**Background**

Retailers ask us for an arc floor lamp: a lamp that stands beside a sofa or table and carries a shade out over it on a long curved line. Owners want to read under it, then raise it to light the room. The maker is a lighting workshop with many models. It has no press for large drawn shells, and one fitter builds each lamp.

**Goals**

- With the shade facing down, its lower edge can be set from 950 mm or lower to 1,350 mm or higher, in steps of at most 100 mm.
- At every height the light hangs at least 650 mm out from the foot's centre.
- The shade can be aimed through at least 90°, and straight down at every height.
- Changing the height takes at most 15 N of hand force, away from the hot shade, with 50 mm of free room for the hand.
- A 5 N pull on the shade's edge, downwards or sideways, neither tips the lamp, lowers the arm nor turns the lamp on its foot.
- The aim holds with 2 N pressing on the shade's edge.
- It can be switched from the seat without reaching for the shade.

**Constraints**

- It stands on a 10° slope, however it is set.
- The foot is at most 380 mm across, and its edge slides under a sofa with 40 mm clear.
- Mass is at most 14 kg, so that one person can move it.
- If the user lets go while changing the height, nothing breaks.
- It takes an E27 LED globe bulb up to 95 mm across, on 230 V with a BS 1363 plug, in dry rooms, to EN 60598.
- Volume is 3,000 a year. Works cost is at most £80, and tooling at most £15,000.

The designer's answer:

**What the reach does to the foot**

The shade hangs far outside the foot, so tipping governs. The worst setting has the arm at its highest and the shade pointing outwards. With only a light handle on the arm's tail, the lamp would then tip at about 5 N, so the ball there is a 1.7 kg counterweight. The centre of mass lies about 45 mm from the foot's centre and 384 mm up. A 5 N pull acts at most 1.02 m from the pivot and 2.07 m from the foot.

- Pivot: at most 3.0 N·m of dead weight + 5 N × 1.02 m = 8.1 N·m. I rate the joint at 13 N·m.
- Foot: 5.7 N·m of dead weight + 5 N × 2.07 m = 16 N·m.
- Shade hinge: 0.7 kg × 9.81 × 0.11 m + 2 N × 0.26 m = 1.3 N·m.

**How to raise the light and keep it there**

| Choice | Rejected option | Chosen |
|---|---|---|
| Height change | Telescopic upright: 400 mm of straight sliding tube and as much spare cord; it loses the curve | Arm that tilts on a pivot |
| Arm's weight | Ø45 ball as a plain handle: the lamp tips at about 5 N | Ø75 steel ball of 1.7 kg as handle and counterweight, and a clamp |
| Pivot grip | Flat friction faces: 8.1 N·m / (0.15 × 18.75 mm) = 2.9 kN, or 3.5 N·m on an M6 nut | Radial teeth: 432 N × tan 30° = 250 N, or 0.3 N·m on the nut |
| Shade joint | Ball joint: nothing limits the twist of the wires | Hinge with stops |
| Ballast | Steel plate of equal mass: Ø316 × 12 mm, which needs a separate rim to leave room for wiring beneath | Hollow iron casting |

The upright leans 15° away from the shade, then bends 45° back. Its pivot is 1,292 mm up and 145 mm out from the foot's centre. The shade hinge is 762 mm from the pivot and the ball 512 mm. The arm swings 48°.

**A toothed knuckle that fingers can lock**

Two Ø42 discs carry 60 teeth each, so one step is 6°, or 80 mm at the shade. The crests mesh by at most 1.66 mm. Two turns of the M6 wing nut give 2 mm, and a light spring parts the halves. The user holds the ball meanwhile.

A lug in the fixed half meets ribs in the moving half at both ends of the swing. The top stop leaves 94 mm between ball and upright; one step higher it would leave only 45 mm.

The ball outweighs a lowered shade, so an arm let go at its lowest rises. It brings at most about 1.3 J (1.54 N·m × 0.84 rad) to the top stop. I estimate 37 N·m there, against 64 N·m at the bottom stop if the arm had only a light handle and fell. The lug is 58° wide and spans radii 7.5–16 mm.

**Wires through two moving joints**

The metal body is within reach, so it is earthed. A limp Ø4.4 loom replaces the Ø5.6 flex above the foot. Spare length lies in the tubes for the joints to draw on.

A switch kept at the foot's rim could be 0.74 m from the spot under the shade (0.91 − 0.17 m). So 1.4 m of flex runs from the foot to the switch, and 2.2 m more from there to the plug, which reaches a wall socket behind the lamp.

Screwed necks would twist the loom: 14 mm of 1 mm pitch is 14 turns. Plain noses therefore slide into reamed sockets, each locked by a cone-point screw. The screw's seat is on the lamp's back, at the neutral axis of the main bending. A Ø12 nose with a 7 mm bore sees 8.1 N·m / 148 mm³ = 55 MPa.

**Holding the shade's aim**

The ball-shaped hinge has a fibre washer on one side of its cheek and a keyed washer on the other. A disc spring presses with 410 N. At a friction of 0.2 this holds 410 × 0.2 × (12.25 + 6.75) mm = 1.56 N·m. The keyed washer keeps the cheek from turning the wing nut.

**Tubes and foot**

The upright is Ø20 × 1.5. Where it bows furthest back, 82 mm from the foot's centre, it sees 17.7 N·m / 375 mm³ = 47 MPa. The arm is Ø16 × 1.5. Beside its cord hole about 134 mm³ of section modulus is left, so 13.5 N·m gives 100 MPa before the welded stub helps. It is S355, to leave some reserve for a blow at the stop.

The iron weighs 7.6 kg and its cover 0.7 kg. One nut under the foot clamps socket, cover and weight together, and flats on the stud stop the lamp turning.

**Making 3,000 a year on £15,000 of tools**

The tool money is £5 a lamp over the first year. It goes into spinning mandrels, a foundry pattern and small dies, not large drawing tools.

| Pieces | Material | Process | What it asks of the shape |
|---|---|---|---|
| Base weight | Grey iron | Sand cast, milled, drilled | 5° draft, rounded corners |
| Cover, neck cup | DC01 steel | Spun | Centre hole, generous radii, no undercut |
| Dome | 3003-H14 aluminium | Spun, white inside | The same |
| Upright; arm | S235; S355 | Rolled tube | Straight ends |
| Foot socket, tail insert | S235 | Turned or bored, brazed | 0.1 mm braze gap |
| Foot stud, top and head inserts, stub | S355 | Turned, brazed or welded | Locating shoulders |
| Knuckle halves | Zinc | Die cast, reamed, tapped | 2° draft, teeth open along the pull |
| Swivel body and stem | C360 brass | Turned, milled | All cuts reached from outside |
| Ball, finial | 11SMnPb30 | Turned | Never brazed or welded, so leaded steel is allowed |
| Keyed washer | 304 stainless | Laser cut | One flat outline |
| Spacer | S235 | Sawn tube | Stock section |
| Knuckle spring | Spring steel | Coiled | Closed ends |
| Bottom plate; pad | Card; felt | Die cut | Flat outlines |

Visible metal, apart from small hardware, is powder coated after brazing, with joint faces, threads and earth points masked. Hands grip the trimmed rims of cover and dome, so both are deburred and rounded to 0.3 mm before coating. Screws, nuts, the other washers, nylon bushes, lampholder, junction box, foot switch and plug are bought.

**One fitter, foot to bulb**

1. Braze the stand, braze and weld the arm, drill the screw seats, then coat.
2. Clamp stand, cover and weight.
3. Slide the knuckle halves and swivel body onto their noses, drawing the loom through.
4. Fit the ball, then hang the arm on the pivot bolt.
5. Stack cup, spacer and dome, wire the holder and close the swivel.
6. Wire the foot, close it with card and felt, fit the bulb and test the earth.

**Against the brief**

| Target | Verdict |
|---|---|
| Shade edge 950 to 1,350 mm | Met: 834 to 1,452 mm |
| Steps of 100 mm | Met: 80 mm |
| Reach 650 mm | Met: 810 mm at the least |
| Aim 90°, and straight down | Met: 106°, plumb at every height |
| Hand force 15 N | Met: 3.0 N·m / 0.512 m = 6 N at the ball; a nut tightened to 0.3 N·m takes 0.3 N·m / 0.031 m = 10 N on each wing |
| Hand room 50 mm | Met: 94 mm |
| 5 N on the shade | Met: the worst pull is outwards and down, with arm and shade at their highest. The 127 N on the foot resist it with 127 N × (156 − 45) mm = 14.1 N·m, so the lamp tips at 14.1 N·m / 2.03 m = 6.9 N. The pivot needs 8.1 of its 13 N·m; the foot is keyed, and its flats take 5 N × 1.17 m = 5.9 N·m as about 630 N at their edges |
| Aim under 2 N | To be tested: 1.56 N·m estimated, 1.3 needed |
| Switching from the seat | Met: the foot switch can lie 1.28 m from the foot's centre, and the shade hangs at most 0.91 m out |
| 10° slope | Met: atan((156 − 45) / 384) = 16° |
| Foot 380 mm across, 40 mm clear | Met: 340 and 33.3 mm |
| Mass 14 kg | To be weighed: about 13.3 kg with the flex, and a heavy casting adds to that |
| Letting go | To be tested: the noses reach 37 N·m / 148 mm³ = 250 MPa nominal, and their steel yields at 355 MPa |
| E27 globe, 95 mm | Met: the globe has about 100 mm around it and shows 18 mm below the rim; the holder and the BS 1363 plug are rated at 250 V |
| EN 60598 | Missed while fingertips can reach singly insulated wires at the swivel; the rest is to be tested |
| £80 and £15,000 | Not costed; spinning, sawn tube and bought hardware serve it, but tool quotes, above all for the two knuckle dies, and a parts list priced with the fitter's time are needed before release |

These weak spots remain, and those that touch safety or strength stay open:

- Only the user's hand holds the slackened arm. It balances near its highest setting, but from the lowest it rises with up to 6 N at the ball. The leaflet says to hold the ball before slackening the nut. The buyer has yet to say whether that warning is enough; if not, the pivot needs a brake.
- The shade does not turn sideways.
- The wire passage narrows to 6 mm, which suits the loom but is too tight for drawing flex.
- The swivel is slow to machine, and its pocket is open over the stem's travel. Fingertips can reach singly insulated mains wires there, so beyond the knuckle, where the arm's earth leaves it, the loom needs a closed insulating sleeve. How thick its wall can be, and whether it still bends and slides freely through the 6 mm passages, must be found by trial. The model that follows lacks this sleeve and can't be released without it.
- The knuckle's thick ribs may be porous inside. They take about 37 N·m / 11.75 mm = 3.1 kN at the stop, so the first castings must be cut open, and the ribs cored to thinner walls if pores show.
- Both long tubes are in one piece, so the carton is long.

design.py (build123d, millimetres) builds the pieces and their assembly, and ends with product, the parts list, where each made piece names the folder of its shop programs. Its other words: bodies: what moves as one, the first standing still; joins: how the copies of a body hold; joints: a tree, each at 0 in the pose drawn; after: joints that move first; holds_by: the pair that keeps a setting, or hand, or load; stops: copies that meet at the end of a range; springs: their two ends; cables: drawn only; order: each copy with the way it comes from, and how far; show: about six seconds of the product at work; comes_out: pulls right out; yearly: how many are made in a year; spec: the ratings, loads, sizes and flows of such a product; turn: leaves its place by turning. Part 1 of 2:

FILE: design.py
"""Arc floor lamp: a bowed arm on a toothed knuckle, with a ball handle and a tilting dome shade."""

from math import asin, cos, degrees, radians, sin, sqrt, tan

from build123d import *


# Base
BASE_D, COVER_H, COVER_EDGE = 340, 30, 25
SHEET = 0.8  # cover and neck cup
RIM_ROUND = 0.3  # on the rims of cover and dome, which hands grip
PAD_D, PAD_BORE, PAD_T, CARD_T = 312, 264, 3, 1.5  # felt ring under the card disc that closes the base
WEIGHT_D, WEIGHT_H, WEIGHT_TOP_D, WEIGHT_BEVEL = 316, 28, 286, 5.5
HOLLOW_D, WEB_T, SAND_DRAFT, SAND_FILLET = 262, 8, 5, 4  # underside of the weight
SEAT_D, SEAT_DEPTH = 64, 2.5  # bare spot face for the foot washer and the earth screw
CHANNEL_W = 20  # cord channel through the weight's rim
FIXTURE_D, FIXTURE_SPAN = 6.6, 160  # holes that hold the weight for milling
KEY_D, KEY_FLATS, KEY_CORNER, KEY_PLAY = 16, 13, 3.5, 0.2  # keyed hole for the foot stud
COVER_HOLE = 16.5
GRIP_HOLE, GRIP_SLOPE = 10, 12  # cord grip at the back of the cover
SOCKET_D, SOCKET_L, SOCKET_EDGE, LEAN = 25, 31, 2, 15
SOCKET_SEAT, STUD_HOLE = 10, 12

# Tubes: first straight, bend radius, bend angle, last straight
UPRIGHT_D, UPRIGHT_PATH = 20, (123, 1400, 45, 36)
ARM_D, ARM_PATH = 16, (38, 1170, 58, 25)
TAIL_ANGLE, ARM_OFFSET = 22, 56  # bend behind the stub; pivot to the arm's centre line
WALL, ARM_HOLE, BRAZE_GAP = 1.5, 7.5, 0.2

# Wiring: the flex ends in the base, and a limp loom of thin single wires runs through the joints
CORD_D, CORE_D = 5.6, 2.2  # H03VV-F 3G0.75 flex
LOOM_D, WIRE_D = 4.4, 1.5  # stranded 0.5 mm2 FEP wires in a braided sleeve
CORD_BORE, SQUEEZE = 7, 0.4  # wireway; how far a clamp closes on flex or loom
FLANGE_T = 1  # nylon bushes, each trapped by its flange
LINER = dict(bore=6, d=CORD_BORE - 0.1, length=25, flange_d=8.8)  # in both inserts, the stub and the nipple
PORT_BUSH = dict(bore=CORD_BORE, d=8, length=8, flange_d=10.5)

# Hollow fittings: a plain nose sits in a reamed socket, and a cone-point screw in its seat clocks and locks it
NOSE_D, HEAD_NOSE_D, NOSE_PLAY, NOSE_ROOT, CHAMFER = 12, 10, 0.05, 0.4, 0.6
REAM_STOCK, REAM_SHORT = 0.2, 0.5  # what a reamer takes; how far it stops from the drill's cone
LOCK_AT, LOCK_PILOT = 6, 1.5  # each seat faces the lamp's back, this far from the shoulder; its pilot hole
NECK_LOCK = dict(d=5, pitch=0.8, length=6, seat=5)  # ISO 4027 M5x6
BARREL_LOCK = dict(d=4, pitch=0.7, length=5, seat=3.6)  # ISO 4027 M4x5
FOOT_D, NIPPLE_D, FINE_PITCH = 12, 10, 1  # M12x1 and M10x1 lamp threads
RELIEF_W, RELIEF_DEPTH, FUNNEL_RIM = 2, 0.7, 1  # thread relief; rim of the funnel that leads the loom into each plug
FOOT_STUD = dict(nose_d=FOOT_D, nose_l=10.5, collar_d=KEY_D - KEY_PLAY, collar_l=5.5, plug_d=STUD_HOLE - BRAZE_GAP, plug_l=8)
TOP_INSERT = dict(nose_d=NOSE_D - NOSE_PLAY, nose_l=14, collar_d=UPRIGHT_D, collar_l=3,
                  plug_d=UPRIGHT_D - 2 * WALL - BRAZE_GAP, plug_l=18)
HEAD_INSERT = dict(nose_d=HEAD_NOSE_D - NOSE_PLAY, nose_l=11, collar_d=ARM_D, collar_l=5,
                   plug_d=ARM_D - 2 * WALL - BRAZE_GAP, plug_l=10)
STUB = dict(nose_d=NOSE_D - NOSE_PLAY, nose_l=TOP_INSERT["nose_l"], collar_d=15, collar_l=12)

# Knuckle
DISC_D, DISC_H, DISC_EDGE, BOSS_D, BOSS_H = 42, 16, 7, 20, 1.5
NECK_L, NECK_END_D, WAIST_D, WAIST_AT, BULGE_D, BULGE_AT, NECK_BLEND = 40, 16.5, 16, 23, 21.5, 34, 6
NECK_GAP, KNUCKLE_OPEN = 0.6, 105.5  # each neck clears the other disc; angle between the necks
NECK_DROP = 6.5  # from the joint plane to each neck's axis, so that the neck meets its disc as a closed tube
CHAMBER_D, CHAMBER_H, CHAMBER_FILLET, HUB_D, DRAFT = 33, 12.5, 0.5, 14, 2
SPIGOT_D, SPIGOT_H, SPIGOT_PLAY = 10, 7, 0.2
SPRING_WIRE, SPRING_D, SPRING_COILS, SPRING_FREE, SPRING_L = 1, 8.5, 3, 12.5, 7.5  # on the spigot; it parts the teeth as the nut backs off
TEETH, TOOTH_SPAN, TOOTH_CREST, TOOTH_ROOT, FLANK = 60, (17, 20.5), 0.1, 1, 30  # greased Hirth teeth, pointed so that they find their mesh
LUG_AT, LUG_ANGLE, LUG_SPAN, LUG_H, LUG_FILLET = 254, 58, (7.5, 16), 7, 0.8  # stop lug; it catches the arm if that is let go while slack
RIB_ANGLES = 42, 20  # the ribs that it meets; the wide one takes the arm's earth screw
LUG_CORE, LUG_CORE_L, LUG_CORE_R = 4.8, 20, 12  # cored hole that keeps the lug's walls even
PORT_D, PORT_MOUTH, NECK_SOCKET = 8.2, 11.4, 15.5  # cord port; the neck's hole as cast, and its reamed depth
TAP_CORE, CLEAR_CORE, EARTH_CORE, EARTH_CORE_L = 3.2, 5.2, 3.2, 11  # screw holes as cast
BOLT_D, BOLT_L, BOLT_PITCH, BOLT_CLEAR = 6, 50, 1, 6.4
KNUCKLE_WINGS = 31  # span of its DIN 315 wing nut
TOOTH_STEP = 360 / TEETH
LIFT = -8 * TOOTH_STEP, 0  # swing of the arm; the top stop leaves a hand's room between ball and upright
RELEASE = 2  # travel that parts the teeth

# Ball handle and counterweight: seats are measured from the ball's centre
BALL_D, BALL_SEAT, FINIAL_SEAT = 75, 36.6, 37.2
FINIAL_D, FINIAL_NECK, FINIAL_CENTRE = 14, 9.5, 6.5
ROD_D, ROD_L, ROD_PITCH, ROD_CLEAR = 6, 95, 1, 6.6  # M6 ball stud
TAIL_COLLAR = 1
TAIL_PLUG_L, BALL_TAP, FINIAL_TAP, FINIAL_GRIP = 14, 15, 8, 6.5

# Head swivel
SWIVEL_D, SWIVEL_NECK, BARREL_L, STEM_L = 28, 16, 28, 25
BARREL_WAIST, BARREL_TAPER_AT, SWIVEL_OPEN = 14, 16.5, 86
SWIVEL_WINGS, WING_TURN = 46, 15  # span of the wing nut behind the ball, and its turn from the barrel
TILT = (-12, 180 - SWIVEL_OPEN)  # from the shade just past plumb to the shade in line with the arm
SPLIT, CHEEK_BACK = 3, 11  # the cheek's two faces, behind the centre
FIBRE_RING, REGISTER_H, WASHER_PLAY = (22, 27, 1), 0.7, 0.2  # friction washer, centred by a step on the cheek
BODY_FACE, REGISTER_D = SPLIT - FIBRE_RING[2], FIBRE_RING[0] - WASHER_PLAY
POST_D, POST_PLAY, POST_TOP, POST_FLATS, FLATS_L = 10, 0.1, 12.5, 8, 2.5  # the post runs through the cheek
KEYED_D, KEYED_T = 17, 2  # washer on the post's flats, which keeps the cheek from turning the wing nut
DISC_SPRING, DISC_SPRING_H = (6.2, 15, 0.7), 0.9  # 1.1 high when free; as fitted it presses with 410 N
PASSAGE_D, PASSAGE_L, POCKET_CORNER = 7.5, 16, 2.5  # the loom's way from the barrel into the ball
TRACK_R, GROOVE_W, GROOVE_DEPTH = 8, 3.5, 3  # stop groove
PIN_D, PIN_L, PIN_PROUD, PIN_AT, PIN_HOLE, PIN_TIGHT = 3, 10, 3.5, 90, 7.5, 0.03  # pressed stop pin, trapped by the cheek
STUD_D, STUD_L, STUD_PITCH, STUD_TAP, STUD_GRIP = 6, 20, 1, 11.5, 10  # M6 clamp stud
BARREL_SOCKET, STEM_TAP = 11.5, 10.5

# Shade
CUP_D, CUP_H, CUP_EDGE = 68, 39, 5
DOME_D, DOME_H = 304, 148
DOME_T, CROWN_EDGE = 1, 5
NIPPLE_L, NIPPLE_GRIP, NIPPLE_CLEAR = 65, 9, 10.5
BOND_WASHER = 10.5, 18, 1.2  # toothed, 0.3 short of flat so that the cup's rim always seats; it earths the cup
SPACER_D, SPACER_L = 14, CUP_H - SHEET - 2 * BOND_WASHER[2]
HOLDER_D, HOLDER_L, INLET_L, CAP_L, CONTACT_AT = 40, 57, 7, 20, 25  # lampholder to EN 60238
TERMINAL_R, ANCHOR_L = 11, 5  # its terminals; the jaws of the cord grip in its cap
E27_D, E27_PITCH, E27_L = 26.45, 3.629, 24  # E27 cap to IEC 60061
BULB_D, BULB_L = 95, 130

# Bought washers (bore, outside, thickness; teeth left off) and nuts (thread, across flats, height)
FOOT_WASHER, LOCK_WASHER, FOOT_NUT = (13, 40, 1.5), (13, 20.5, 1), (FOOT_D, 18, 6)
DOME_WASHER, DOME_NUT = (10.5, 30, 1.5), (NIPPLE_D, 16, 8.4)
KNUCKLE_WASHER, EARTH_WASHER = (6.4, 12, 1.6), (4.3, 8, 0.5)

# Earth screws, junction box, foot switch and plug
EARTH_D, EARTH_L, EARTH_PITCH, EARTH_CLEAR = 4, 6, 0.7, 4.5  # M4
EARTH_AT, EARTH_TAP = 25, 7  # its place in the weight; its thread in the moving knuckle
TAG_L, TAG_T, CRIMP_Z, TAG_TURN = 12, 0.8, 1.8, 115  # ring tag; in the knuckle it is turned to lie round the hub
BOX_W, BOX_L, BOX_H, BOX_WALL, BOX_Y, CLAMP_L = 30, 70, 16, 1.5, 82, 8
BLOCK_L, BLOCK_PITCH = 16, 8  # 3-way terminal block in the box
BOX_HOLES, EAR_W, EAR_T, BOX_SCREW_L = 40, 10, 2, 8  # two M4 screws hold the box under the weight
SWITCH_D, SWITCH_H, BUTTON_D, BUTTON_TRAVEL = 66, 22, 20, 3
PLUG_W, PLUG_H, PLUG_PITCH = 50, 22, 22.2  # plug to BS 1363

UP = (Align.CENTER, Align.CENTER, Align.MIN)
DOWN = (Align.CENTER, Align.CENTER, Align.MAX)
FLIP = Rot(180, 0, 0)


def polar(r, angle):
    return r * cos(radians(angle)), r * sin(radians(angle))


def slope(angle):
    return tan(radians(angle))


def chord(d, offset):
    """Half the chord of a circle of diameter d, at an offset from its centre."""
    return sqrt(d * d / 4 - offset * offset)


def along(straight, radius, angle, beyond=0):
    """The frame on a tube that starts along z and bows toward x."""
    return Pos(radius, 0, straight) * Rot(0, angle, 0) * Pos(-radius, 0, beyond)


def across(frame, neck, side):
    """The frame of a joint piece: x along its neck, z along the hinge."""
    return Plane(frame.position, frame.z_axis.direction * neck, (0, side, 0)).location


# Places, from the floor to the bulb
WEIGHT_AT = Pos(Z=PAD_T + CARD_T)
BASE_TOP = WEIGHT_AT * Pos(Z=WEIGHT_H + SHEET)
SEAT_Z = WEIGHT_H - WEB_T + SEAT_DEPTH
SEAT_AT = WEIGHT_AT * Pos(Z=SEAT_Z) * FLIP
BASE_TAG_AT = SEAT_AT * Pos(EARTH_AT, 0, EARTH_WASHER[2]) * Rot(Z=-90)
BOX_AT = WEIGHT_AT * Pos(0, BOX_Y, WEIGHT_H - WEB_T) * FLIP
BOX_SCREWS = [BOX_AT * Pos(side * BOX_HOLES / 2, 0, EAR_T) for side in (-1, 1)]
GRIP_IN_COVER = Pos(0, COVER_EDGE - BASE_D / 2, COVER_EDGE) * Rot(90 + GRIP_SLOPE, 0, 0) * Pos(Z=COVER_EDGE)
GRIP_AT = BASE_TOP * FLIP * GRIP_IN_COVER
FOOT_AT = BASE_TOP * FLIP * Pos(Z=FOOT_STUD["collar_l"])
SOCKET_AT = BASE_TOP * Rot(0, -LEAN, 0)
UPRIGHT_AT = SOCKET_AT * Pos(Z=SOCKET_SEAT)
TOP_AT = UPRIGHT_AT * along(*UPRIGHT_PATH) * Pos(Z=TOP_INSERT["collar_l"])
PIVOT_AT = TOP_AT * Pos(0, NECK_DROP, NECK_L)
STUB_LINE = PIVOT_AT * Rot(0, KNUCKLE_OPEN - 180, 0)
FIXED_AT, MOVING_AT = across(PIVOT_AT, -1, 1), across(STUB_LINE, 1, -1)
SPRING_AT, WASHER_AT = FIXED_AT * Pos(Z=SPIGOT_H), FIXED_AT * Pos(Z=DISC_H + BOSS_H)
NECK_AXIS = Pos(Z=-NECK_DROP)
RIBS = [(KNUCKLE_OPEN - LUG_AT - end + side * (LUG_ANGLE + width) / 2, width) for end, side, width in zip(LIFT, (1, -1), RIB_ANGLES)]
EARTH_IN_KNUCKLE = Rot(Z=RIBS[0][0]) * Pos((HUB_D + CHAMBER_D) / 4, 0, -TOOTH_ROOT)
ARM_TAG_AT = MOVING_AT * EARTH_IN_KNUCKLE * Pos(Z=EARTH_WASHER[2]) * Rot(Z=TAG_TURN)
TAGS_AT = ARM_TAG_AT, BASE_TAG_AT
STUB_AT = STUB_LINE * Pos(0, NECK_DROP, NECK_L) * Rot(0, 180, 0)
BUSH_AT = FOOT_AT * Pos(Z=FOOT_STUD["nose_l"])
NOSES_AT = [neck * Pos(Z=STUB["nose_l"]) for neck in (TOP_AT, STUB_AT)]
PORTS_AT = [nose * Pos(Z=2 * FLANGE_T) * FLIP for nose in NOSES_AT]
SADDLE_IN_ARM = along(*ARM_PATH[:2], TAIL_ANGLE)
SADDLE_AT = STUB_LINE * Pos(0, NECK_DROP, ARM_OFFSET) * Rot(0, 90, 0)
ARM_AT = SADDLE_AT * SADDLE_IN_ARM.inverse()
BALL_AT = ARM_AT * FLIP * Pos(Z=TAIL_COLLAR + BALL_SEAT)
FINIAL_AT = BALL_AT * Pos(Z=FINIAL_SEAT)
TIP_AT = ARM_AT * along(*ARM_PATH) * Pos(Z=HEAD_INSERT["collar_l"])
SWIVEL_AT = TIP_AT * Pos(Z=BARREL_L)
SHADE_LINE = SWIVEL_AT * Rot(0, 180 - SWIVEL_OPEN, 0)
BODY_AT, STEM_AT = across(SWIVEL_AT, -1, 1), across(SHADE_LINE, 1, 1)
KEYED_AT = BODY_AT * Pos(Z=CHEEK_BACK)
CUP_AT = SHADE_LINE * Pos(Z=STEM_L)
NIPPLE_AT = CUP_AT * Pos(Z=-NIPPLE_GRIP)
LINERS_AT = *NOSES_AT, TIP_AT * Pos(Z=HEAD_INSERT["nose_l"]), NIPPLE_AT * FLIP
SPACER_AT = CUP_AT * Pos(Z=SHEET + BOND_WASHER[2])
DOME_AT = CUP_AT * Pos(Z=CUP_H)
CROWN_AT = DOME_AT * Pos(Z=DOME_T)
HOLDER_AT = CROWN_AT * Pos(Z=DOME_WASHER[2] + DOME_NUT[2])
SWITCH_AT = Pos(1270, 170, 0)  # within reach of a seat under the shade
PLUG_AT = Pos(-900, 342, 0)


def drilled(plane, d, depth):
    """A blind hole with its drill point, going into the plane."""
    with BuildPart(mode=Mode.PRIVATE) as hole:
        with BuildSketch(Plane.XZ):
            Polygon((0, 0), (0, -depth - d / 2 * slope(31)), (d / 2, -depth), (d / 2, 0), align=None)
        revolve()
    return plane * hole.part


def tapped(plane, d, pitch, depth):
    """A blind thread, drilled two pitches deeper than it is tapped."""
    return drilled(plane, d - pitch, depth + 2 * pitch) + Solid.make_cylinder(d / 2, depth, plane.offset(-depth))


def countersunk(plane, d):
    """A 90 degree countersink, d across, going into the plane."""
    return Solid.make_cone(0, d / 2, d / 2, plane.offset(-d / 2))


def reamed(plane, d, depth):
    """A socket for a nose, with a chamfered mouth."""
    bore = Solid.make_cylinder(d / 2, depth, plane.offset(-depth))
    return drilled(plane, d - REAM_STOCK, depth + REAM_SHORT) + bore + countersunk(plane, d + 2 * CHAMFER)


def pan(d, height, edge, hole):
    with BuildPart() as part:
        Cylinder(d / 2, height, align=UP)
        fillet(part.edges().sort_by(Axis.Z)[0], edge)
        offset(amount=-SHEET, openings=part.faces().sort_by(Axis.Z)[-1])
        Hole(hole / 2)
    return part.part


def make_base_cover():
    shell = pan(BASE_D, COVER_H, COVER_EDGE, COVER_HOLE)
    with BuildPart() as part:
        add(shell)
        fillet(part.edges().filter_by(GeomType.CIRCLE).group_by(Axis.Z)[-1], RIM_ROUND)
        with Locations(GRIP_IN_COVER):
            Cylinder(GRIP_HOLE / 2, 6 * SHEET, mode=Mode.SUBTRACT)
    return part.part


def weight_casting():
    rim, depth, draft = WEIGHT_D / 2, WEIGHT_H - WEB_T, slope(SAND_DRAFT)
    with BuildPart() as part:
        with BuildSketch(Plane.XZ):
            Polygon((0, 0), (rim - depth * draft, 0), (rim, depth), (rim - (WEB_T - WEIGHT_BEVEL) * draft, WEIGHT_H - WEIGHT_BEVEL),
                    (WEIGHT_TOP_D / 2, WEIGHT_H), (0, WEIGHT_H), align=None)
        revolve()
        Cone(HOLLOW_D / 2, HOLLOW_D / 2 - depth * draft, depth, align=UP, mode=Mode.SUBTRACT)
        fillet(part.edges(Select.LAST).sort_by(Axis.Z)[-1], SAND_FILLET)
        with BuildSketch(Plane.XZ) as channel:
            Trapezoid(CHANNEL_W, depth - SAND_FILLET / 2, 90 - SAND_DRAFT, align=(Align.CENTER, Align.MIN))
            fillet(channel.vertices().group_by(Axis.Y)[-1], SAND_FILLET)
        extrude(amount=-WEIGHT_D, mode=Mode.SUBTRACT)
    return part.part


def make_base_weight():
    casting = weight_casting()
    with BuildPart() as part:
        add(casting)
        Cylinder(SEAT_D / 2, SEAT_Z, align=UP, mode=Mode.SUBTRACT)
        with BuildSketch():
            RectangleRounded(KEY_D, KEY_FLATS, KEY_CORNER)
            with GridLocations(FIXTURE_SPAN, 0, 2, 1):
                Circle(FIXTURE_D / 2)
            with Locations((0, BOX_Y)), GridLocations(BOX_HOLES, 0, 2, 1):
                Circle(EARTH_D / 2)
            with Locations((EARTH_AT, 0)):
                Circle(EARTH_D / 2)
        extrude(amount=WEIGHT_H, mode=Mode.SUBTRACT)
    return part.part


def ring(bore, outside, thickness):
    with BuildPart() as part:
        Cylinder(outside / 2, thickness, align=UP)
        Hole(bore / 2)
    return part.part


def make_bottom_plate():
    with BuildPart() as part:
        Cylinder(PAD_D / 2, CARD_T, align=UP)
    return part.part


def make_floor_pad():
    return ring(PAD_BORE, PAD_D, PAD_T)


def make_foot_socket():
    sole = Plane.XY.rotated((0, LEAN, 0))
    with BuildPart() as part:
        Cylinder(SOCKET_D / 2, 2 * SOCKET_L)
        fillet(part.edges().sort_by(Axis.Z)[-1], SOCKET_EDGE)
        split(bisect_by=sole)
        with Locations((0, 0, SOCKET_SEAT)):
            Cylinder((UPRIGHT_D + BRAZE_GAP) / 2, SOCKET_L, align=UP, mode=Mode.SUBTRACT)
        with BuildSketch(sole):
            Circle(STUD_HOLE / 2)
        extrude(amount=SOCKET_SEAT + STUD_HOLE * slope(LEAN), mode=Mode.SUBTRACT)
    return part.part


def fitting(nose_d, nose_l, collar_d, collar_l, plug_d=0, plug_l=0):
    """A bored fitting: nose above z = 0, collar and brazing plug below."""
    with BuildPart() as part:
        Cylinder(collar_d / 2, collar_l, align=DOWN)
        Cylinder(nose_d / 2, nose_l, align=UP)
        if plug_l:
            Cylinder(plug_d / 2, collar_l + plug_l, align=DOWN)
            chamfer(part.edges().sort_by(Axis.Z)[0], CHAMFER)
            add(countersunk(-Plane.XY.offset(-collar_l - plug_l), plug_d - 2 * FUNNEL_RIM), mode=Mode.SUBTRACT)
        Hole(CORD_BORE / 2)
        chamfer(part.edges().group_by(Axis.Z)[-1], CHAMFER)
    return part.part


def lock_seat(sizes):
    """The plane on the back of a fitting's nose where its set screw enters."""
    return Plane((0, sizes["nose_d"] / 2, LOCK_AT), (0, 0, 1), (0, 1, 0))


def locked_fitting(sizes, lock):
    blank = fitting(**sizes)
    with BuildPart() as part:
        add(blank)
        fillet(part.edges().filter_by_position(Axis.Z, -NOSE_ROOT, NOSE_ROOT).sort_by(SortBy.LENGTH)[0], NOSE_ROOT)
        add(drilled(lock_seat(sizes), LOCK_PILOT, sizes["nose_d"] / 4), mode=Mode.SUBTRACT)
        add(countersunk(lock_seat(sizes), lock["seat"]), mode=Mode.SUBTRACT)
    return part.part


def make_foot_stud():
    blank = fitting(**FOOT_STUD)
    with BuildPart() as part:
        add(blank)
        with BuildSketch():
            Circle(FOOT_D)
            Circle(FOOT_D / 2 - RELIEF_DEPTH, mode=Mode.SUBTRACT)
        extrude(amount=RELIEF_W, mode=Mode.SUBTRACT)
        Box(KEY_D, KEY_FLATS - KEY_PLAY, 2 * WEIGHT_H, mode=Mode.INTERSECT)
    return part.part


def make_top_insert():
    return locked_fitting(TOP_INSERT, NECK_LOCK)


def make_head_insert():
    return locked_fitting(HEAD_INSERT, BARREL_LOCK)

def make_stub():
    blank = locked_fitting(STUB, NECK_LOCK)
    with BuildPart() as part:
        add(blank)
        with Locations((0, 0, NECK_L - ARM_OFFSET)):
            Cylinder(ARM_D / 2, 2 * ARM_D, rotation=(0, 90, 0), mode=Mode.SUBTRACT)  # saddle for the arm
    return part.part


def make_tail_insert():
    with BuildPart() as part:
        Cylinder(ARM_D / 2, TAIL_COLLAR, align=DOWN)
        Cylinder(HEAD_INSERT["plug_d"] / 2, TAIL_PLUG_L, align=UP)
        chamfer(part.edges().sort_by(Axis.Z)[-1], CHAMFER)
        Hole(ROD_D / 2)
    return part.part


def bowed_tube(d, straight, radius, angle, beyond):
    with BuildPart() as part:
        with BuildSketch(Plane.XY.rotated((0, 0, 90))):
            Circle(d / 2)
            Circle(d / 2 - WALL, mode=Mode.SUBTRACT)
        with BuildLine(Plane.XZ):
            Line((0, 0), (0, straight))
            bow = CenterArc((radius, straight), radius, 180, -angle)
            PolarLine(bow @ 1, beyond, 90 - angle)
        sweep()
    return part.part


def make_upright():
    return bowed_tube(UPRIGHT_D, *UPRIGHT_PATH)


def make_arm():
    tube = bowed_tube(ARM_D, *ARM_PATH)
    with BuildPart() as part:
        add(tube)
        with Locations(SADDLE_IN_ARM * Rot(0, 90, 0)):
            Cylinder(ARM_HOLE / 2, ARM_D, align=UP, mode=Mode.SUBTRACT)
    return part.part

def wedge(span, angle, z0, z1):
    """A rib along x: its flanks are radial at z = 0 and lean in as they rise."""
    with BuildPart(mode=Mode.PRIVATE) as part:
        for z in (z0, z1):
            lean = z * slope(DRAFT)
            near, far = span[0] + lean, span[1] - lean
            corners = (near, -1), (far, -1), (far, 1), (near, 1)
            with BuildSketch(Plane.XY.offset(z)):
                Polygon([(x, side * (x * slope(angle / 2) - lean)) for x, side in corners], align=None)
        loft()
    return part.part


def tooth():
    """A Hirth tooth along x: half a pitch thick at z = 0, with flanks and crest that point at the pivot."""
    height = 2 * TOOTH_ROOT
    with BuildPart(mode=Mode.PRIVATE) as part:
        with BuildSketch(Plane.YZ) as section:
            Polygon((0, 0), (-height * slope(FLANK), -height), (height * slope(FLANK), -height), align=None)
            fillet(section.vertices().sort_by(Axis.Y)[-1], TOOTH_CREST)
        extrude(amount=DISC_D / 2, dir=(slope(FLANK), 0, slope(TOOTH_STEP / 4)))
        add(wedge(TOOTH_SPAN, 2 * TOOTH_STEP, -height, height), mode=Mode.INTERSECT)
    return part.part


def knuckle_blank():
    """The outside of a knuckle half: the disc below z = 0, drafted both ways from the neck, which lies along x."""
    r, draft = DISC_D / 2, slope(DRAFT)
    with BuildPart() as part:
        with BuildSketch(Plane.XZ):
            Polygon((0, 0), (0, -DISC_H), (r - (DISC_H - NECK_DROP) * draft, -DISC_H), (r, -NECK_DROP), (r - NECK_DROP * draft, 0), align=None)
        revolve()
        fillet(part.edges().sort_by(Axis.Z)[0], DISC_EDGE)
        with Locations((0, 0, -DISC_H)):
            Cone((BOSS_D - BOSS_H) / 2, BOSS_D / 2, BOSS_H, align=DOWN)
        with BuildSketch(NECK_AXIS) as neck:
            Polygon((HUB_D, 0), (NECK_L, 0), (NECK_L, NECK_END_D / 2), (BULGE_AT, BULGE_D / 2),
                    (WAIST_AT, WAIST_D / 2), (HUB_D, WAIST_D / 2), align=None)
            fillet(neck.vertices().filter_by_position(Axis.X, WAIST_AT, BULGE_AT), NECK_BLEND)
        revolve(axis=NECK_AXIS.x_axis)
    return part.part


def disc_room():
    """The room that the other half's disc turns in."""
    r = DISC_D / 2 + NECK_GAP
    return Solid.make_cone(r, r + DISC_H * slope(DRAFT), DISC_H, Plane.XY.offset(-TOOTH_ROOT))


def cord_port():
    """The cored hole along the neck: wide where it will be reamed, narrow where it enters the chamber."""
    step, draft = NECK_L - NECK_SOCKET, slope(DRAFT)
    with BuildPart(mode=Mode.PRIVATE) as part:
        with BuildSketch(NECK_AXIS):
            Polygon((HUB_D, 0), (NECK_L, 0), (NECK_L, PORT_MOUTH / 2), (step, PORT_MOUTH / 2 - NECK_SOCKET * draft),
                    (step, PORT_D / 2 + (step - HUB_D) * draft), (HUB_D, PORT_D / 2), align=None)
        revolve(axis=NECK_AXIS.x_axis)
    return part.part


def chamber(ribs):
    """The room round the hub, divided by ribs of the given places and widths, in degrees."""
    lean = CHAMBER_H * slope(DRAFT)
    with BuildPart(mode=Mode.PRIVATE) as part:
        with BuildSketch(Plane.XZ):
            Polygon((HUB_D / 2, 0), (HUB_D / 2 + lean, -CHAMBER_H), (CHAMBER_D / 2 - lean, -CHAMBER_H), (CHAMBER_D / 2, 0), align=None)
        revolve()
        for place, width in ribs:
            add(Rot(Z=place) * wedge((HUB_D / 4, DISC_D / 2), width, -DISC_H, 0), mode=Mode.SUBTRACT)
        fillet(part.edges() - part.edges().group_by(Axis.Z)[-1], CHAMBER_FILLET)
    return part.part


def stop_lug():
    """A sector along x that fills the other half's chamber from hub to rim, rounded into its rib."""
    (near, far), lean, root = LUG_SPAN, (LUG_H + TOOTH_ROOT) * slope(DRAFT), -TOOTH_ROOT
    with BuildPart(mode=Mode.PRIVATE) as part:
        with BuildSketch(Plane.XZ) as section:
            Polygon((near, root), (far, root), (far - lean, LUG_H), (near + lean, LUG_H), align=None)
            with Locations((HUB_D / 4, root)):
                Rectangle(DISC_D / 2, TOOTH_ROOT, align=(Align.MIN, Align.MAX))
            fillet(section.vertices().group_by(Axis.Y)[1].filter_by_position(Axis.X, HUB_D / 2, CHAMBER_D / 2), LUG_FILLET)
        revolve()
        add(wedge((HUB_D / 4, DISC_D / 2), LUG_ANGLE, root, LUG_H), mode=Mode.INTERSECT)
    return part.part


def knuckle_casting(fixed):
    """A toothed half. The fixed one has the spigot and the stop lug, the moving one a bore for spigot and spring, and two stop ribs."""
    blank, back, draft = knuckle_blank(), DISC_H + BOSS_H, slope(DRAFT)
    with BuildPart() as part:
        add(blank)
        add(disc_room(), mode=Mode.SUBTRACT)
        add(chamber([(LUG_AT, LUG_ANGLE)] if fixed else RIBS), mode=Mode.SUBTRACT)
        add(cord_port(), mode=Mode.SUBTRACT)
        with PolarLocations(0, TEETH, KNUCKLE_OPEN / 2 - TOOTH_STEP / 4):
            add(tooth())
        if fixed:
            add(Rot(Z=LUG_AT) * stop_lug())
            with Locations((*polar(LUG_CORE_R, LUG_AT), LUG_H)):
                Cone(LUG_CORE / 2 - LUG_CORE_L * draft, LUG_CORE / 2, LUG_CORE_L, align=DOWN, mode=Mode.SUBTRACT)
            r, height = (SPIGOT_D - SPIGOT_PLAY) / 2, TOOTH_ROOT + SPIGOT_H
            with Locations((0, 0, -TOOTH_ROOT)):
                Cone(r, r - height * draft, height, align=UP)
            fillet(part.edges(Select.LAST).sort_by(Axis.Z)[0], TOOTH_ROOT)
        else:
            depth = SPIGOT_H + SPRING_L
            Cone(SPIGOT_D / 2 - depth * draft, SPIGOT_D / 2, depth, align=DOWN, mode=Mode.SUBTRACT)
            with Locations(EARTH_IN_KNUCKLE):
                Cone(EARTH_CORE / 2 - EARTH_CORE_L * draft, EARTH_CORE / 2, EARTH_CORE_L, align=DOWN, mode=Mode.SUBTRACT)
        r = (TAP_CORE if fixed else CLEAR_CORE) / 2
        with Locations((0, 0, -back)):
            Cone(r, r + 2 * back * draft, 2 * back, align=UP, mode=Mode.SUBTRACT)
    return part.part


def knuckle_half(fixed):
    casting = knuckle_casting(fixed)
    with BuildPart() as part:
        add(casting)
        Hole((BOLT_D if fixed else BOLT_CLEAR) / 2)
        add(NECK_AXIS * reamed(Plane.YZ.offset(NECK_L), NOSE_D, NECK_SOCKET), mode=Mode.SUBTRACT)
        with Locations(NECK_AXIS * Pos(X=NECK_L - LOCK_AT)):
            Cylinder(NECK_LOCK["d"] / 2, BULGE_D, align=UP if fixed else DOWN, mode=Mode.SUBTRACT)
        if not fixed:
            add(tapped(Plane(EARTH_IN_KNUCKLE), EARTH_D, EARTH_PITCH, EARTH_TAP), mode=Mode.SUBTRACT)
    return part.part


def make_fixed_knuckle():
    return knuckle_half(True)


def make_moving_knuckle():
    return knuckle_half(False)


def make_knuckle_spring():
    return ring(SPRING_D - 2 * SPRING_WIRE, SPRING_D, SPRING_L)


def make_ball():
    with BuildPart() as part:
        Sphere(BALL_D / 2)
        split(bisect_by=Plane.XY.offset(-BALL_SEAT))
        split(bisect_by=Plane.XY.offset(FINIAL_SEAT), keep=Keep.BOTTOM)
        Hole(ROD_D / 2)
        add(drilled(Plane.XY.offset(FINIAL_SEAT), ROD_CLEAR, FINIAL_SEAT + BALL_SEAT - BALL_TAP), mode=Mode.SUBTRACT)
    return part.part


def make_finial():
    with BuildPart() as part:
        with Locations((0, 0, FINIAL_CENTRE)):
            Sphere(FINIAL_D / 2)
        split(bisect_by=Plane.XY)
        Cylinder(FINIAL_NECK / 2, FINIAL_CENTRE, align=UP)
        add(tapped(-Plane.XY, ROD_D, ROD_PITCH, FINIAL_TAP), mode=Mode.SUBTRACT)
    return part.part


# Where the stem can stand on the body's face, and the centres of the stop groove's ends on the cheek
STEM_ENDS = [-SWIVEL_OPEN - a for a in TILT]
PIN_SLACK = degrees(asin((GROOVE_W - PIN_D) / 2 / TRACK_R))
GROOVE_ENDS = PIN_AT - STEM_ENDS[0] + PIN_SLACK, PIN_AT - STEM_ENDS[1] - PIN_SLACK


def loom_pocket():
    """The loom's room beside the post, open over the stem's travel. A round horn between barrel and stem limits its bend."""
    post, half, fold = (POST_D - POST_PLAY) / 2, CORD_BORE / 2, STEM_ENDS[0] / 2
    horn_at = (post + LINER["bore"] - half) / (1 + sin(radians(fold)))
    with BuildSketch(mode=Mode.PRIVATE) as pocket:
        with Locations(((SWIVEL_D + NECK_GAP) / 2, half)):
            Rectangle(SWIVEL_D + CORD_BORE, SWIVEL_D / 2 + CORD_BORE, align=Align.MAX)
        Circle(post, mode=Mode.SUBTRACT)
        with Locations(polar(horn_at, fold)):
            Circle(horn_at - post - LINER["bore"], mode=Mode.SUBTRACT)
        fillet(pocket.vertices().filter_by(lambda corner: abs(corner.Y) > half / 2), POCKET_CORNER)
    return pocket.sketch


def make_swivel_body():
    face, top, end = Plane.XY.offset(BODY_FACE), Plane.XY.offset(POST_TOP), Plane.YZ.offset(BARREL_L)
    root, pocket = chord(SWIVEL_D, BARREL_WAIST / 2), loom_pocket()
    with BuildPart() as part:
        with BuildSketch():
            with BuildLine():
                barrel = Polyline((-SWIVEL_D / 2, 0), (BARREL_L, 0), (BARREL_L, SWIVEL_NECK / 2 - CHAMFER), (BARREL_L - CHAMFER, SWIVEL_NECK / 2),
                                  (BARREL_TAPER_AT, SWIVEL_NECK / 2), (root, BARREL_WAIST / 2))
                ThreePointArc(barrel @ 1, (0, SWIVEL_D / 2), barrel @ 0)
            make_face()
        revolve(axis=Axis.X)
        split(bisect_by=top, keep=Keep.BOTTOM)
        with BuildSketch(face):
            Circle(SWIVEL_D / 2 + NECK_GAP)
            Circle((POST_D - POST_PLAY) / 2, mode=Mode.SUBTRACT)
        extrude(amount=SWIVEL_D, mode=Mode.SUBTRACT)
        with Locations(top), GridLocations(0, POST_FLATS + POST_D, 1, 2):
            Box(POST_D, POST_D, FLATS_L, align=DOWN, mode=Mode.SUBTRACT)
        with BuildSketch(face):
            add(pocket)
        extrude(amount=-BODY_FACE - CORD_BORE / 2, mode=Mode.SUBTRACT)
        with Locations(polar(TRACK_R, PIN_AT)):
            add(drilled(face, PIN_D - PIN_TIGHT, PIN_HOLE), mode=Mode.SUBTRACT)
        add(tapped(top, STUD_D, STUD_PITCH, STUD_TAP), mode=Mode.SUBTRACT)
        add(reamed(end, HEAD_NOSE_D, BARREL_SOCKET) + drilled(end, PASSAGE_D, PASSAGE_L), mode=Mode.SUBTRACT)
        with Locations((BARREL_L - LOCK_AT, 0)):
            Cylinder(BARREL_LOCK["d"] / 2, SWIVEL_NECK, align=UP, mode=Mode.SUBTRACT)
    return part.part


def make_swivel_stem():
    face = Plane.XY.offset(SPLIT)
    with BuildPart() as part:
        Sphere(SWIVEL_D / 2, rotation=(0, 90, 0))
        with BuildSketch(Plane.YZ):
            Circle(SWIVEL_NECK / 2)
        extrude(amount=STEM_L)
        split(bisect_by=Plane.XY.offset(CHEEK_BACK), keep=Keep.BOTTOM)
        with Locations(face):
            Cylinder(SWIVEL_D / 2 + NECK_GAP, SWIVEL_D, align=DOWN, mode=Mode.SUBTRACT)
            Cylinder(REGISTER_D / 2, REGISTER_H, align=DOWN)
        Hole(POST_D / 2)
        with BuildSketch(face):  # stop groove
            SlotArc(CenterArc((0, 0), TRACK_R, GROOVE_ENDS[0], GROOVE_ENDS[1] - GROOVE_ENDS[0], mode=Mode.PRIVATE), GROOVE_W)
        extrude(amount=GROOVE_DEPTH, both=True, mode=Mode.SUBTRACT)
        add(tapped(Plane.YZ.offset(STEM_L), NIPPLE_D, FINE_PITCH, STEM_TAP), mode=Mode.SUBTRACT)
    return part.part


def make_keyed_washer():
    with BuildPart() as part:
        Cylinder(KEYED_D / 2, KEYED_T, align=UP)
        with BuildSketch():
            Circle((POST_D + WASHER_PLAY) / 2)
            Rectangle(KEYED_D, POST_FLATS + WASHER_PLAY, mode=Mode.INTERSECT)
        extrude(amount=KEYED_T, mode=Mode.SUBTRACT)
    return part.part


def make_neck_cup():
    return pan(CUP_D, CUP_H, CUP_EDGE, NIPPLE_CLEAR)


def make_spacer():
    return ring(SPACER_D - 2 * WALL, SPACER_D, SPACER_L)


def make_dome():
    with BuildPart() as part:
        for inset, mode in ((0, Mode.ADD), (DOME_T, Mode.SUBTRACT)):
            with BuildSketch(Plane.XZ) as section:
                with Locations((0, DOME_H)):
                    Circle(DOME_D / 2 - inset)
                    Rectangle(DOME_D, DOME_H - inset, align=(Align.MIN, Align.MAX), mode=Mode.INTERSECT)
                fillet(section.vertices().group_by(Axis.Y)[0].sort_by(Axis.X)[-1], CROWN_EDGE - inset)
            revolve(mode=mode)
        Hole(NIPPLE_CLEAR / 2)
        fillet(part.edges().filter_by(GeomType.CIRCLE).group_by(Axis.Z)[-1], RIM_ROUND)
    return part.part


def rod(d, length, align=DOWN):
    with BuildPart() as part:
        Cylinder(d / 2, length, align=align)
        chamfer(part.edges().filter_by(GeomType.CIRCLE), d / 10)
    return part.part


def set_screw(lock):
    """ISO 4027; its 90 degree point is as wide as its seat at z = 0."""
    r, tip = lock["d"] / 2, lock["d"] / 8 - lock["seat"] / 2
    top = tip + lock["length"]
    with BuildPart() as part:
        with BuildSketch(Plane.XZ):
            Polygon((0, tip), (r / 4, tip), (r, tip + 0.75 * r), (r, top - r / 5), (0.8 * r, top), (0, top), align=None)
        revolve()
        with BuildSketch(Plane.XY.offset(top)):
            RegularPolygon(r / 2, 6, major_radius=False)
        extrude(amount=-0.8 * r, mode=Mode.SUBTRACT)
    return part.part


def make_disc_spring():
    bore, outside, t = DISC_SPRING
    with BuildPart() as part:
        with BuildSketch(Plane.XZ):
            Polygon((outside / 2, 0), (outside / 2, t), (bore / 2, DISC_SPRING_H), (bore / 2, DISC_SPRING_H - t), align=None)
        revolve()
    return part.part


def nut(d, flats, height):
    with BuildPart() as part:
        with BuildSketch():
            RegularPolygon(flats / 2, 6, major_radius=False)
        extrude(amount=height)
        Hole(d / 2)
    return part.part


def wing_nut(d, span):
    tip = span / 2
    with BuildPart() as part:
        Cone(d, 0.8 * d, 1.3 * d, align=UP)
        with BuildSketch(Plane.XZ) as wing:
            Polygon((0.6 * d, 0.2 * d), (tip, 1.3 * d), (tip, 2.6 * d), (0.6 * tip, 2.6 * d), (0.6 * d, 1.3 * d), align=None)
            fillet(wing.vertices().filter_by_position(Axis.X, d, span), 0.6 * d)
            mirror(about=Plane.YZ)
        extrude(amount=0.2 * d, both=True)
        Hole(d / 2)
    return part.part


def button_screw(d, length, head_d, key):
    head_r, head_h = head_d / 2, 0.55 * d  # ISO 7380
    with BuildPart() as part:
        with BuildSketch(Plane.XZ):
            with BuildLine():
                body = Polyline((0.4 * d, head_h), (0, head_h), (0, -length), (d / 2, -length), (d / 2, 0), (head_r, 0), (head_r, d / 12))
                RadiusArc(body @ 0, body @ 1, d)
            make_face()
        revolve()
        with BuildSketch(Plane.XY.offset(head_h)):
            RegularPolygon(key / 2, 6, major_radius=False)
        extrude(amount=-0.35 * d, mode=Mode.SUBTRACT)
    return part.part


def small_screw(length):
    return button_screw(EARTH_D, length, head_d=7.6, key=2.5)


def make_earth_tag():
    with BuildPart() as part:
        with BuildSketch():
            Circle(EARTH_WASHER[1] / 2)
            Rectangle(TAG_L, 3.5, align=(Align.MIN, Align.CENTER))
        extrude(amount=TAG_T)
        with Locations((TAG_L, 0, CRIMP_Z)):
            Cylinder(1.6, 5, rotation=(0, 90, 0), align=DOWN)  # crimp barrel
        Hole(EARTH_WASHER[0] / 2)
    return part.part


def make_holder_cap():
    shell = pan(HOLDER_D, CAP_L, 8, NIPPLE_D)
    with BuildPart() as part:
        add(shell)
        Cylinder(NIPPLE_D / 2 + 2, INLET_L, align=UP)
        with Locations((0, TERMINAL_R, SHEET / 2)):
            Box(5, 5, INLET_L, align=UP)  # earth terminal
        Hole(NIPPLE_D / 2)
    return part.part


def make_holder_cord_grip():
    with BuildPart() as part:
        Box(18, 8, CAP_L - INLET_L, align=UP)
        with Locations((0, 0, ANCHOR_L)):
            Box(12, 8, CAP_L, align=UP, mode=Mode.SUBTRACT)  # the wires fan out between two legs
        Hole((LOOM_D - 2 * SQUEEZE) / 2)
    return part.part


def make_lampholder():
    with BuildPart() as part:
        with Locations((0, 0, CAP_L)):
            Cylinder(HOLDER_D / 2, HOLDER_L - CAP_L, align=UP)
        with Locations((0, 0, CONTACT_AT)):
            Cylinder(E27_D / 2, E27_L, align=UP, mode=Mode.SUBTRACT)
        with Locations((0, 0, CONTACT_AT + E27_L)):
            Cylinder(17, HOLDER_L, align=UP, mode=Mode.SUBTRACT)
    return part.part


def make_bulb():
    centre = BULB_L - BULB_D / 2
    with BuildPart() as part:
        with BuildSketch(Plane.XZ):
            with Locations((0, centre)):
                Circle(BULB_D / 2)
            split(bisect_by=Plane.YZ)
            Polygon((0, 0), (6, 0), (E27_D / 2, 4), (E27_D / 2, 27), (16, 36), (30, 54), (0, centre), align=None)
            with Locations((0, centre)):
                Circle(BULB_D / 2 - 0.8, mode=Mode.SUBTRACT)
        revolve()
    return part.part


def make_cord_grip():
    bore, shank = CORD_D / 2 - 0.3, GRIP_HOLE / 2 - 0.05
    with BuildPart() as part:
        with BuildSketch(Plane.XZ):
            Polygon((bore, -7), (shank - 0.5, -7), (shank + 0.45, -1.5), (shank, -1.5), (shank, 0), (6.5, 0), (6, 3), (bore, 3), align=None)
        revolve()
    return part.part


def flanged_bush(bore, d, length, flange_d):
    with BuildPart() as part:
        Cylinder(flange_d / 2, FLANGE_T, align=UP)
        Cylinder(d / 2, length, align=DOWN)
        Hole(bore / 2)
        for end, lip in ((-1, FLANGE_T), (0, (d - bore) / 3)):
            fillet(part.edges().group_by(Axis.Z)[end].sort_by(SortBy.LENGTH)[0], lip)
    return part.part


def make_edge_bush():
    """A liner through the whole foot stud, whose barbed fingers open into the stud's funnel."""
    length, r, barb = sum(FOOT_STUD[k] for k in ("nose_l", "collar_l", "plug_l")), LINER["d"] / 2, 0.45
    blank = flanged_bush(**LINER)
    with BuildPart() as part:
        add(blank)
        with BuildSketch(Plane.XZ):
            Polygon((r - 0.1, 1 - length), (r + barb, 1 - length), (r - 0.1, -LINER["length"]), align=None)
        revolve()
        with Locations((0, 0, -length)), PolarLocations(0, 3, angular_range=180):
            Box(4 * r, 0.6, 12, mode=Mode.SUBTRACT)  # slits between the fingers
    return part.part

def make_junction_box():
    with BuildPart() as part:
        Box(BOX_W, BOX_L, BOX_H, align=UP)
        fillet(part.edges().filter_by(Axis.Z), BOX_WALL)
        with BuildSketch():
            SlotCenterToCenter(BOX_HOLES, EAR_W)
        extrude(amount=EAR_T)
        with GridLocations(BOX_HOLES, 0, 2, 1):
            Hole(EARTH_CLEAR / 2)
        with Locations((0, 0, BOX_H / 2)):
            Box(BOX_W - 2 * BOX_WALL, BOX_L - 2 * CLAMP_L, BOX_H - 2 * BOX_WALL, mode=Mode.SUBTRACT)
            for d, turn in ((CORD_D, 90), (LOOM_D, -90)):
                Cylinder((d - SQUEEZE) / 2, BOX_L, rotation=(turn, 0, 0), align=UP, mode=Mode.SUBTRACT)  # cord clamps
            with Locations((BLOCK_PITCH, 0)):
                Cylinder(1.5, BOX_L, rotation=(-90, 0, 0), align=UP, mode=Mode.SUBTRACT)  # way out for the earth lead
    return part.part


def make_terminal_block():
    with BuildPart() as part:
        Box(3 * BLOCK_PITCH, BLOCK_L, BOX_H - 2 * BOX_WALL, align=UP)
    return part.part


def make_foot_switch():
    with BuildPart() as part:
        Cylinder(SWITCH_D / 2, SWITCH_H, align=UP)
        fillet(part.edges().sort_by(Axis.Z)[-1], SWITCH_H / 2)
        with Locations((0, 0, SWITCH_H)):
            Hole(BUTTON_D / 2 + 0.1, 3 * BUTTON_TRAVEL)
    return part.part


def make_switch_button():
    with BuildPart() as part:
        Cylinder(BUTTON_D / 2, 4 * BUTTON_TRAVEL)
        fillet(part.edges().sort_by(Axis.Z)[-1], 2)
    return part.part

def make_plug():
    with BuildPart() as part:
        with BuildSketch():
            RectangleRounded(PLUG_W, PLUG_W, 10)
        extrude(amount=PLUG_H)
        with Locations((0, -PLUG_PITCH / 2, PLUG_H)):
            with GridLocations(PLUG_PITCH, 0, 2, 1):
                Box(6.35, 4, 17.7, align=UP)  # live and neutral pins
            with Locations((0, PLUG_PITCH)):
                Box(4, 8, 22.7, align=UP)  # earth pin
    return part.part


if __name__ == "__main__":
    assembly = Compound(children=[
        WEIGHT_AT * make_base_weight(),  # Base weight-1
        BASE_TOP * FLIP * make_base_cover(),  # Base cover-1
        Pos(Z=PAD_T) * make_bottom_plate(),  # Bottom plate-1
        Location() * make_floor_pad(),  # Floor pad-1
        SOCKET_AT * make_foot_socket(),  # Foot socket-1
        FOOT_AT * make_foot_stud(),  # Foot stud-1
        BUSH_AT * make_edge_bush(),  # Edge bush-1
        SEAT_AT * ring(*FOOT_WASHER),  # Foot washer-1
        SEAT_AT * Pos(Z=FOOT_WASHER[2]) * ring(*LOCK_WASHER),  # Lock washer-1
        SEAT_AT * Pos(Z=FOOT_WASHER[2] + LOCK_WASHER[2]) * nut(*FOOT_NUT),  # Foot nut-1
        UPRIGHT_AT * make_upright(),  # Upright-1
        TOP_AT * make_top_insert(),  # Top insert-1
        FIXED_AT * make_fixed_knuckle(),  # Fixed knuckle-1
        MOVING_AT * make_moving_knuckle(),  # Moving knuckle-1
        *[at * flanged_bush(**PORT_BUSH) for at in PORTS_AT],  # Port bush
        *[at * flanged_bush(**LINER) for at in LINERS_AT],  # Liner bush
        *[at * lock_seat(STUB).location * set_screw(NECK_LOCK) for at in (TOP_AT, STUB_AT)],  # Neck set screw
        FIXED_AT * FLIP * Pos(Z=DISC_H + BOSS_H) * button_screw(BOLT_D, BOLT_L, head_d=10.5, key=4),  # Pivot bolt-1
        SPRING_AT * make_knuckle_spring(),  # Knuckle spring-1
        WASHER_AT * ring(*KNUCKLE_WASHER),  # Knuckle washer-1
        WASHER_AT * Pos(Z=KNUCKLE_WASHER[2]) * wing_nut(BOLT_D, KNUCKLE_WINGS),  # Knuckle wing nut-1
        STUB_AT * make_stub(),  # Stub-1
        ARM_AT * make_arm(),  # Arm-1
        ARM_AT * make_tail_insert(),  # Tail insert-1
        FINIAL_AT * Pos(Z=FINIAL_GRIP) * rod(ROD_D, ROD_L),  # Ball stud-1
        BALL_AT * make_ball(),  # Ball-1
        FINIAL_AT * make_finial(),  # Finial-1
        TIP_AT * make_head_insert(),  # Head insert-1
        BODY_AT * make_swivel_body(),  # Swivel body-1
        TIP_AT * lock_seat(HEAD_INSERT).location * set_screw(BARREL_LOCK),  # Barrel set screw-1
        STEM_AT * make_swivel_stem(),  # Swivel stem-1
        STEM_AT * Pos(Z=BODY_FACE) * ring(*FIBRE_RING),  # Friction washer-1
        BODY_AT * Pos(*polar(TRACK_R, PIN_AT), BODY_FACE + PIN_PROUD - PIN_L) * rod(PIN_D, PIN_L, UP),  # Stop pin-1
        BODY_AT * Pos(Z=POST_TOP - STUD_GRIP + STUD_L) * rod(STUD_D, STUD_L),  # Swivel stud-1
        KEYED_AT * make_keyed_washer(),  # Keyed washer-1
        KEYED_AT * Pos(Z=KEYED_T) * make_disc_spring(),  # Swivel spring washer-1
        KEYED_AT * Pos(Z=KEYED_T + DISC_SPRING_H) * Rot(Z=WING_TURN) * wing_nut(STUD_D, SWIVEL_WINGS),  # Swivel wing nut-1
        NIPPLE_AT * ring(CORD_BORE, NIPPLE_D, NIPPLE_L),  # Nipple-1
        CUP_AT * make_neck_cup(),  # Neck cup-1
        SPACER_AT * make_spacer(),  # Spacer-1
        *[SPACER_AT * Pos(Z=z) * ring(*BOND_WASHER) for z in (-BOND_WASHER[2], SPACER_L)],  # Toothed washer
        DOME_AT * make_dome(),  # Dome-1
        CROWN_AT * ring(*DOME_WASHER),  # Dome washer-1
        CROWN_AT * Pos(Z=DOME_WASHER[2]) * nut(*DOME_NUT),  # Nipple nut-1
        HOLDER_AT * make_holder_cap(),  # Holder cap-1
        HOLDER_AT * Pos(Z=INLET_L) * make_holder_cord_grip(),  # Holder cord grip-1
        HOLDER_AT * make_lampholder(),  # Lampholder-1
        HOLDER_AT * Pos(Z=CONTACT_AT) * make_bulb(),  # Bulb-1
        *[at * FLIP * ring(*EARTH_WASHER) for at in TAGS_AT],  # Earth washer
        *[at * make_earth_tag() for at in TAGS_AT],  # Earth tag
        *[at * Pos(Z=TAG_T) * small_screw(EARTH_L) for at in TAGS_AT],  # Earth screw
        BOX_AT * make_junction_box(),  # Junction box-1
        BOX_AT * Pos(Z=BOX_WALL) * make_terminal_block(),  # Terminal block-1
        *[at * small_screw(BOX_SCREW_L) for at in BOX_SCREWS],  # Box screw
        GRIP_AT * make_cord_grip(),  # Cord grip-1
        SWITCH_AT * make_foot_switch(),  # Foot switch-1
        SWITCH_AT * Pos(Z=SWITCH_H) * make_switch_button(),  # Switch button-1
        PLUG_AT * make_plug(),  # Plug-1
    ])


MINT = "#9fc8b1 gloss paint"  # powder coat, masked on threads, joint faces and earth points
MILD, STRONG, FREE_CUTTING = "mild steel S235", "structural steel S355", "free-cutting steel 11SMnPb30"


def made(name, material, finish=MINT, **more):
    return {name: {"folder": name.lower().replace(" ", "_"), "material": material, "finish": finish, **more}}


def thread(male, d, pitch, start, end, axis=(0, 0, 1)):
    return {"male": male, "d": d, "pitch": pitch, "from": Vector(axis) * start, "to": Vector(axis) * end}


def cone_point(lock):
    start = (lock["d"] - lock["seat"]) / 2
    return {"bought": f"cone point set screw ISO 4027 M{lock['d']}x{lock['length']}", "finish": "blackened steel", "material": "steel",
            "threads": [thread(True, lock["d"], lock["pitch"], start, start + lock["length"] - 0.375 * lock["d"])]}


def via(body, frame, point=(0, 0, 0), way=(0, 0, 1)):
    """A point of the cord and its direction, both given in a frame."""
    return [body, (frame * Pos(*point)).position, ((frame * Pos(*way)).position - frame.position).normalized()]


def waves(body, start, radius, angle, sway, count):
    """Spare length of the loom, lying from side to side in a bowed tube; the joints draw on it as they move."""
    return [via(body, start * along(0, radius, angle * k / count), (0, sway * (-1) ** k, 0)) for k in range(1, count)]


def in_box(x, y):
    return via("frame", BOX_AT, (x, y, BOX_H / 2), BACK)


def wire(colour, *through):
    return {"d": WIRE_D, "finish": f"{colour} plastic", "through": through}


def put(frame, travel, *names):
    """One step for each name; each comes in from the frame's z."""
    return [{"put": [n if n[0] == "@" or "-" in n else f"{n}-1"], "from": frame.z_axis.direction, "travel": travel} for n in names]


SWITCH = "inline foot switch 250 V 2 A, in the live core, with earth link and cord clamps"
JUNCTION = "junction box with 3-way terminal block 250 V 6 A and cord clamps"
HOLDER = "E27 lamp holder 250 V 4 A, M10x1 inlet with locking screw, earth terminal and cord grip"
BACK, FRONT = (0, 1, 0), (0, -1, 0)
SLACKEN, EASE = 360 * RELEASE / BOLT_PITCH, 45  # degrees of the knuckle's and the swivel's wing nut
WAYS = {"brown": -BLOCK_PITCH, "blue": 0, "green-yellow": BLOCK_PITCH}
FLEX = [  # from the foot switch to the junction box
    via("frame", SWITCH_AT, (0, -SWITCH_D / 2, 7), FRONT),
    *[via("frame", SWITCH_AT, (x, -90, CORD_D / 2), (-1, 0, 0)) for x in (-45, -300, -550, -800, -1045)],
    *[via("frame", Rot(Z=-a), (0, BASE_D / 2 + gap, CORD_D / 2), (-1, 0.1, 0)) for a, gap in ((52, 22), (30, 32), (12, 40))],
    *[via("frame", GRIP_AT, (0, 0, z), (0, 0, -1)) for z in (6, -9)],
    in_box(0, -BOX_L / 2), in_box(0, CLAMP_L + 2 - BOX_L / 2),
]
RISER = [  # the loom as far as the knuckle: live, neutral and two earths, one for the arm and one for the head
    in_box(0, BOX_L / 2 - CLAMP_L - 2), in_box(0, BOX_L / 2),
    via("frame", WEIGHT_AT, (0, 12, LOOM_D / 2 + 0.5), FRONT),
    via("frame", BUSH_AT, (0, 0.5, -2.5), (0, 0, -1)),
    via("frame", BASE_TOP, (0, 0, 6)),
    via("frame", UPRIGHT_AT, (0, 0, 25)),
    *waves("frame", UPRIGHT_AT * Pos(Z=UPRIGHT_PATH[0]), *UPRIGHT_PATH[1:3], sway=5, count=20),
    via("frame", TOP_AT, (0, 0, -20)),
    via("frame", FIXED_AT * NECK_AXIS, (DISC_D / 2, 0, 0), (-1, 0, 0)),
    via("frame", FIXED_AT * Rot(Z=35), (HUB_D / 2 + 3, 0, -2), (-1, 3, 2)),
    via("arm", MOVING_AT * Rot(Z=45), (HUB_D / 2 + 2.7, 0, -0.5), (0, -3, -2)),
]
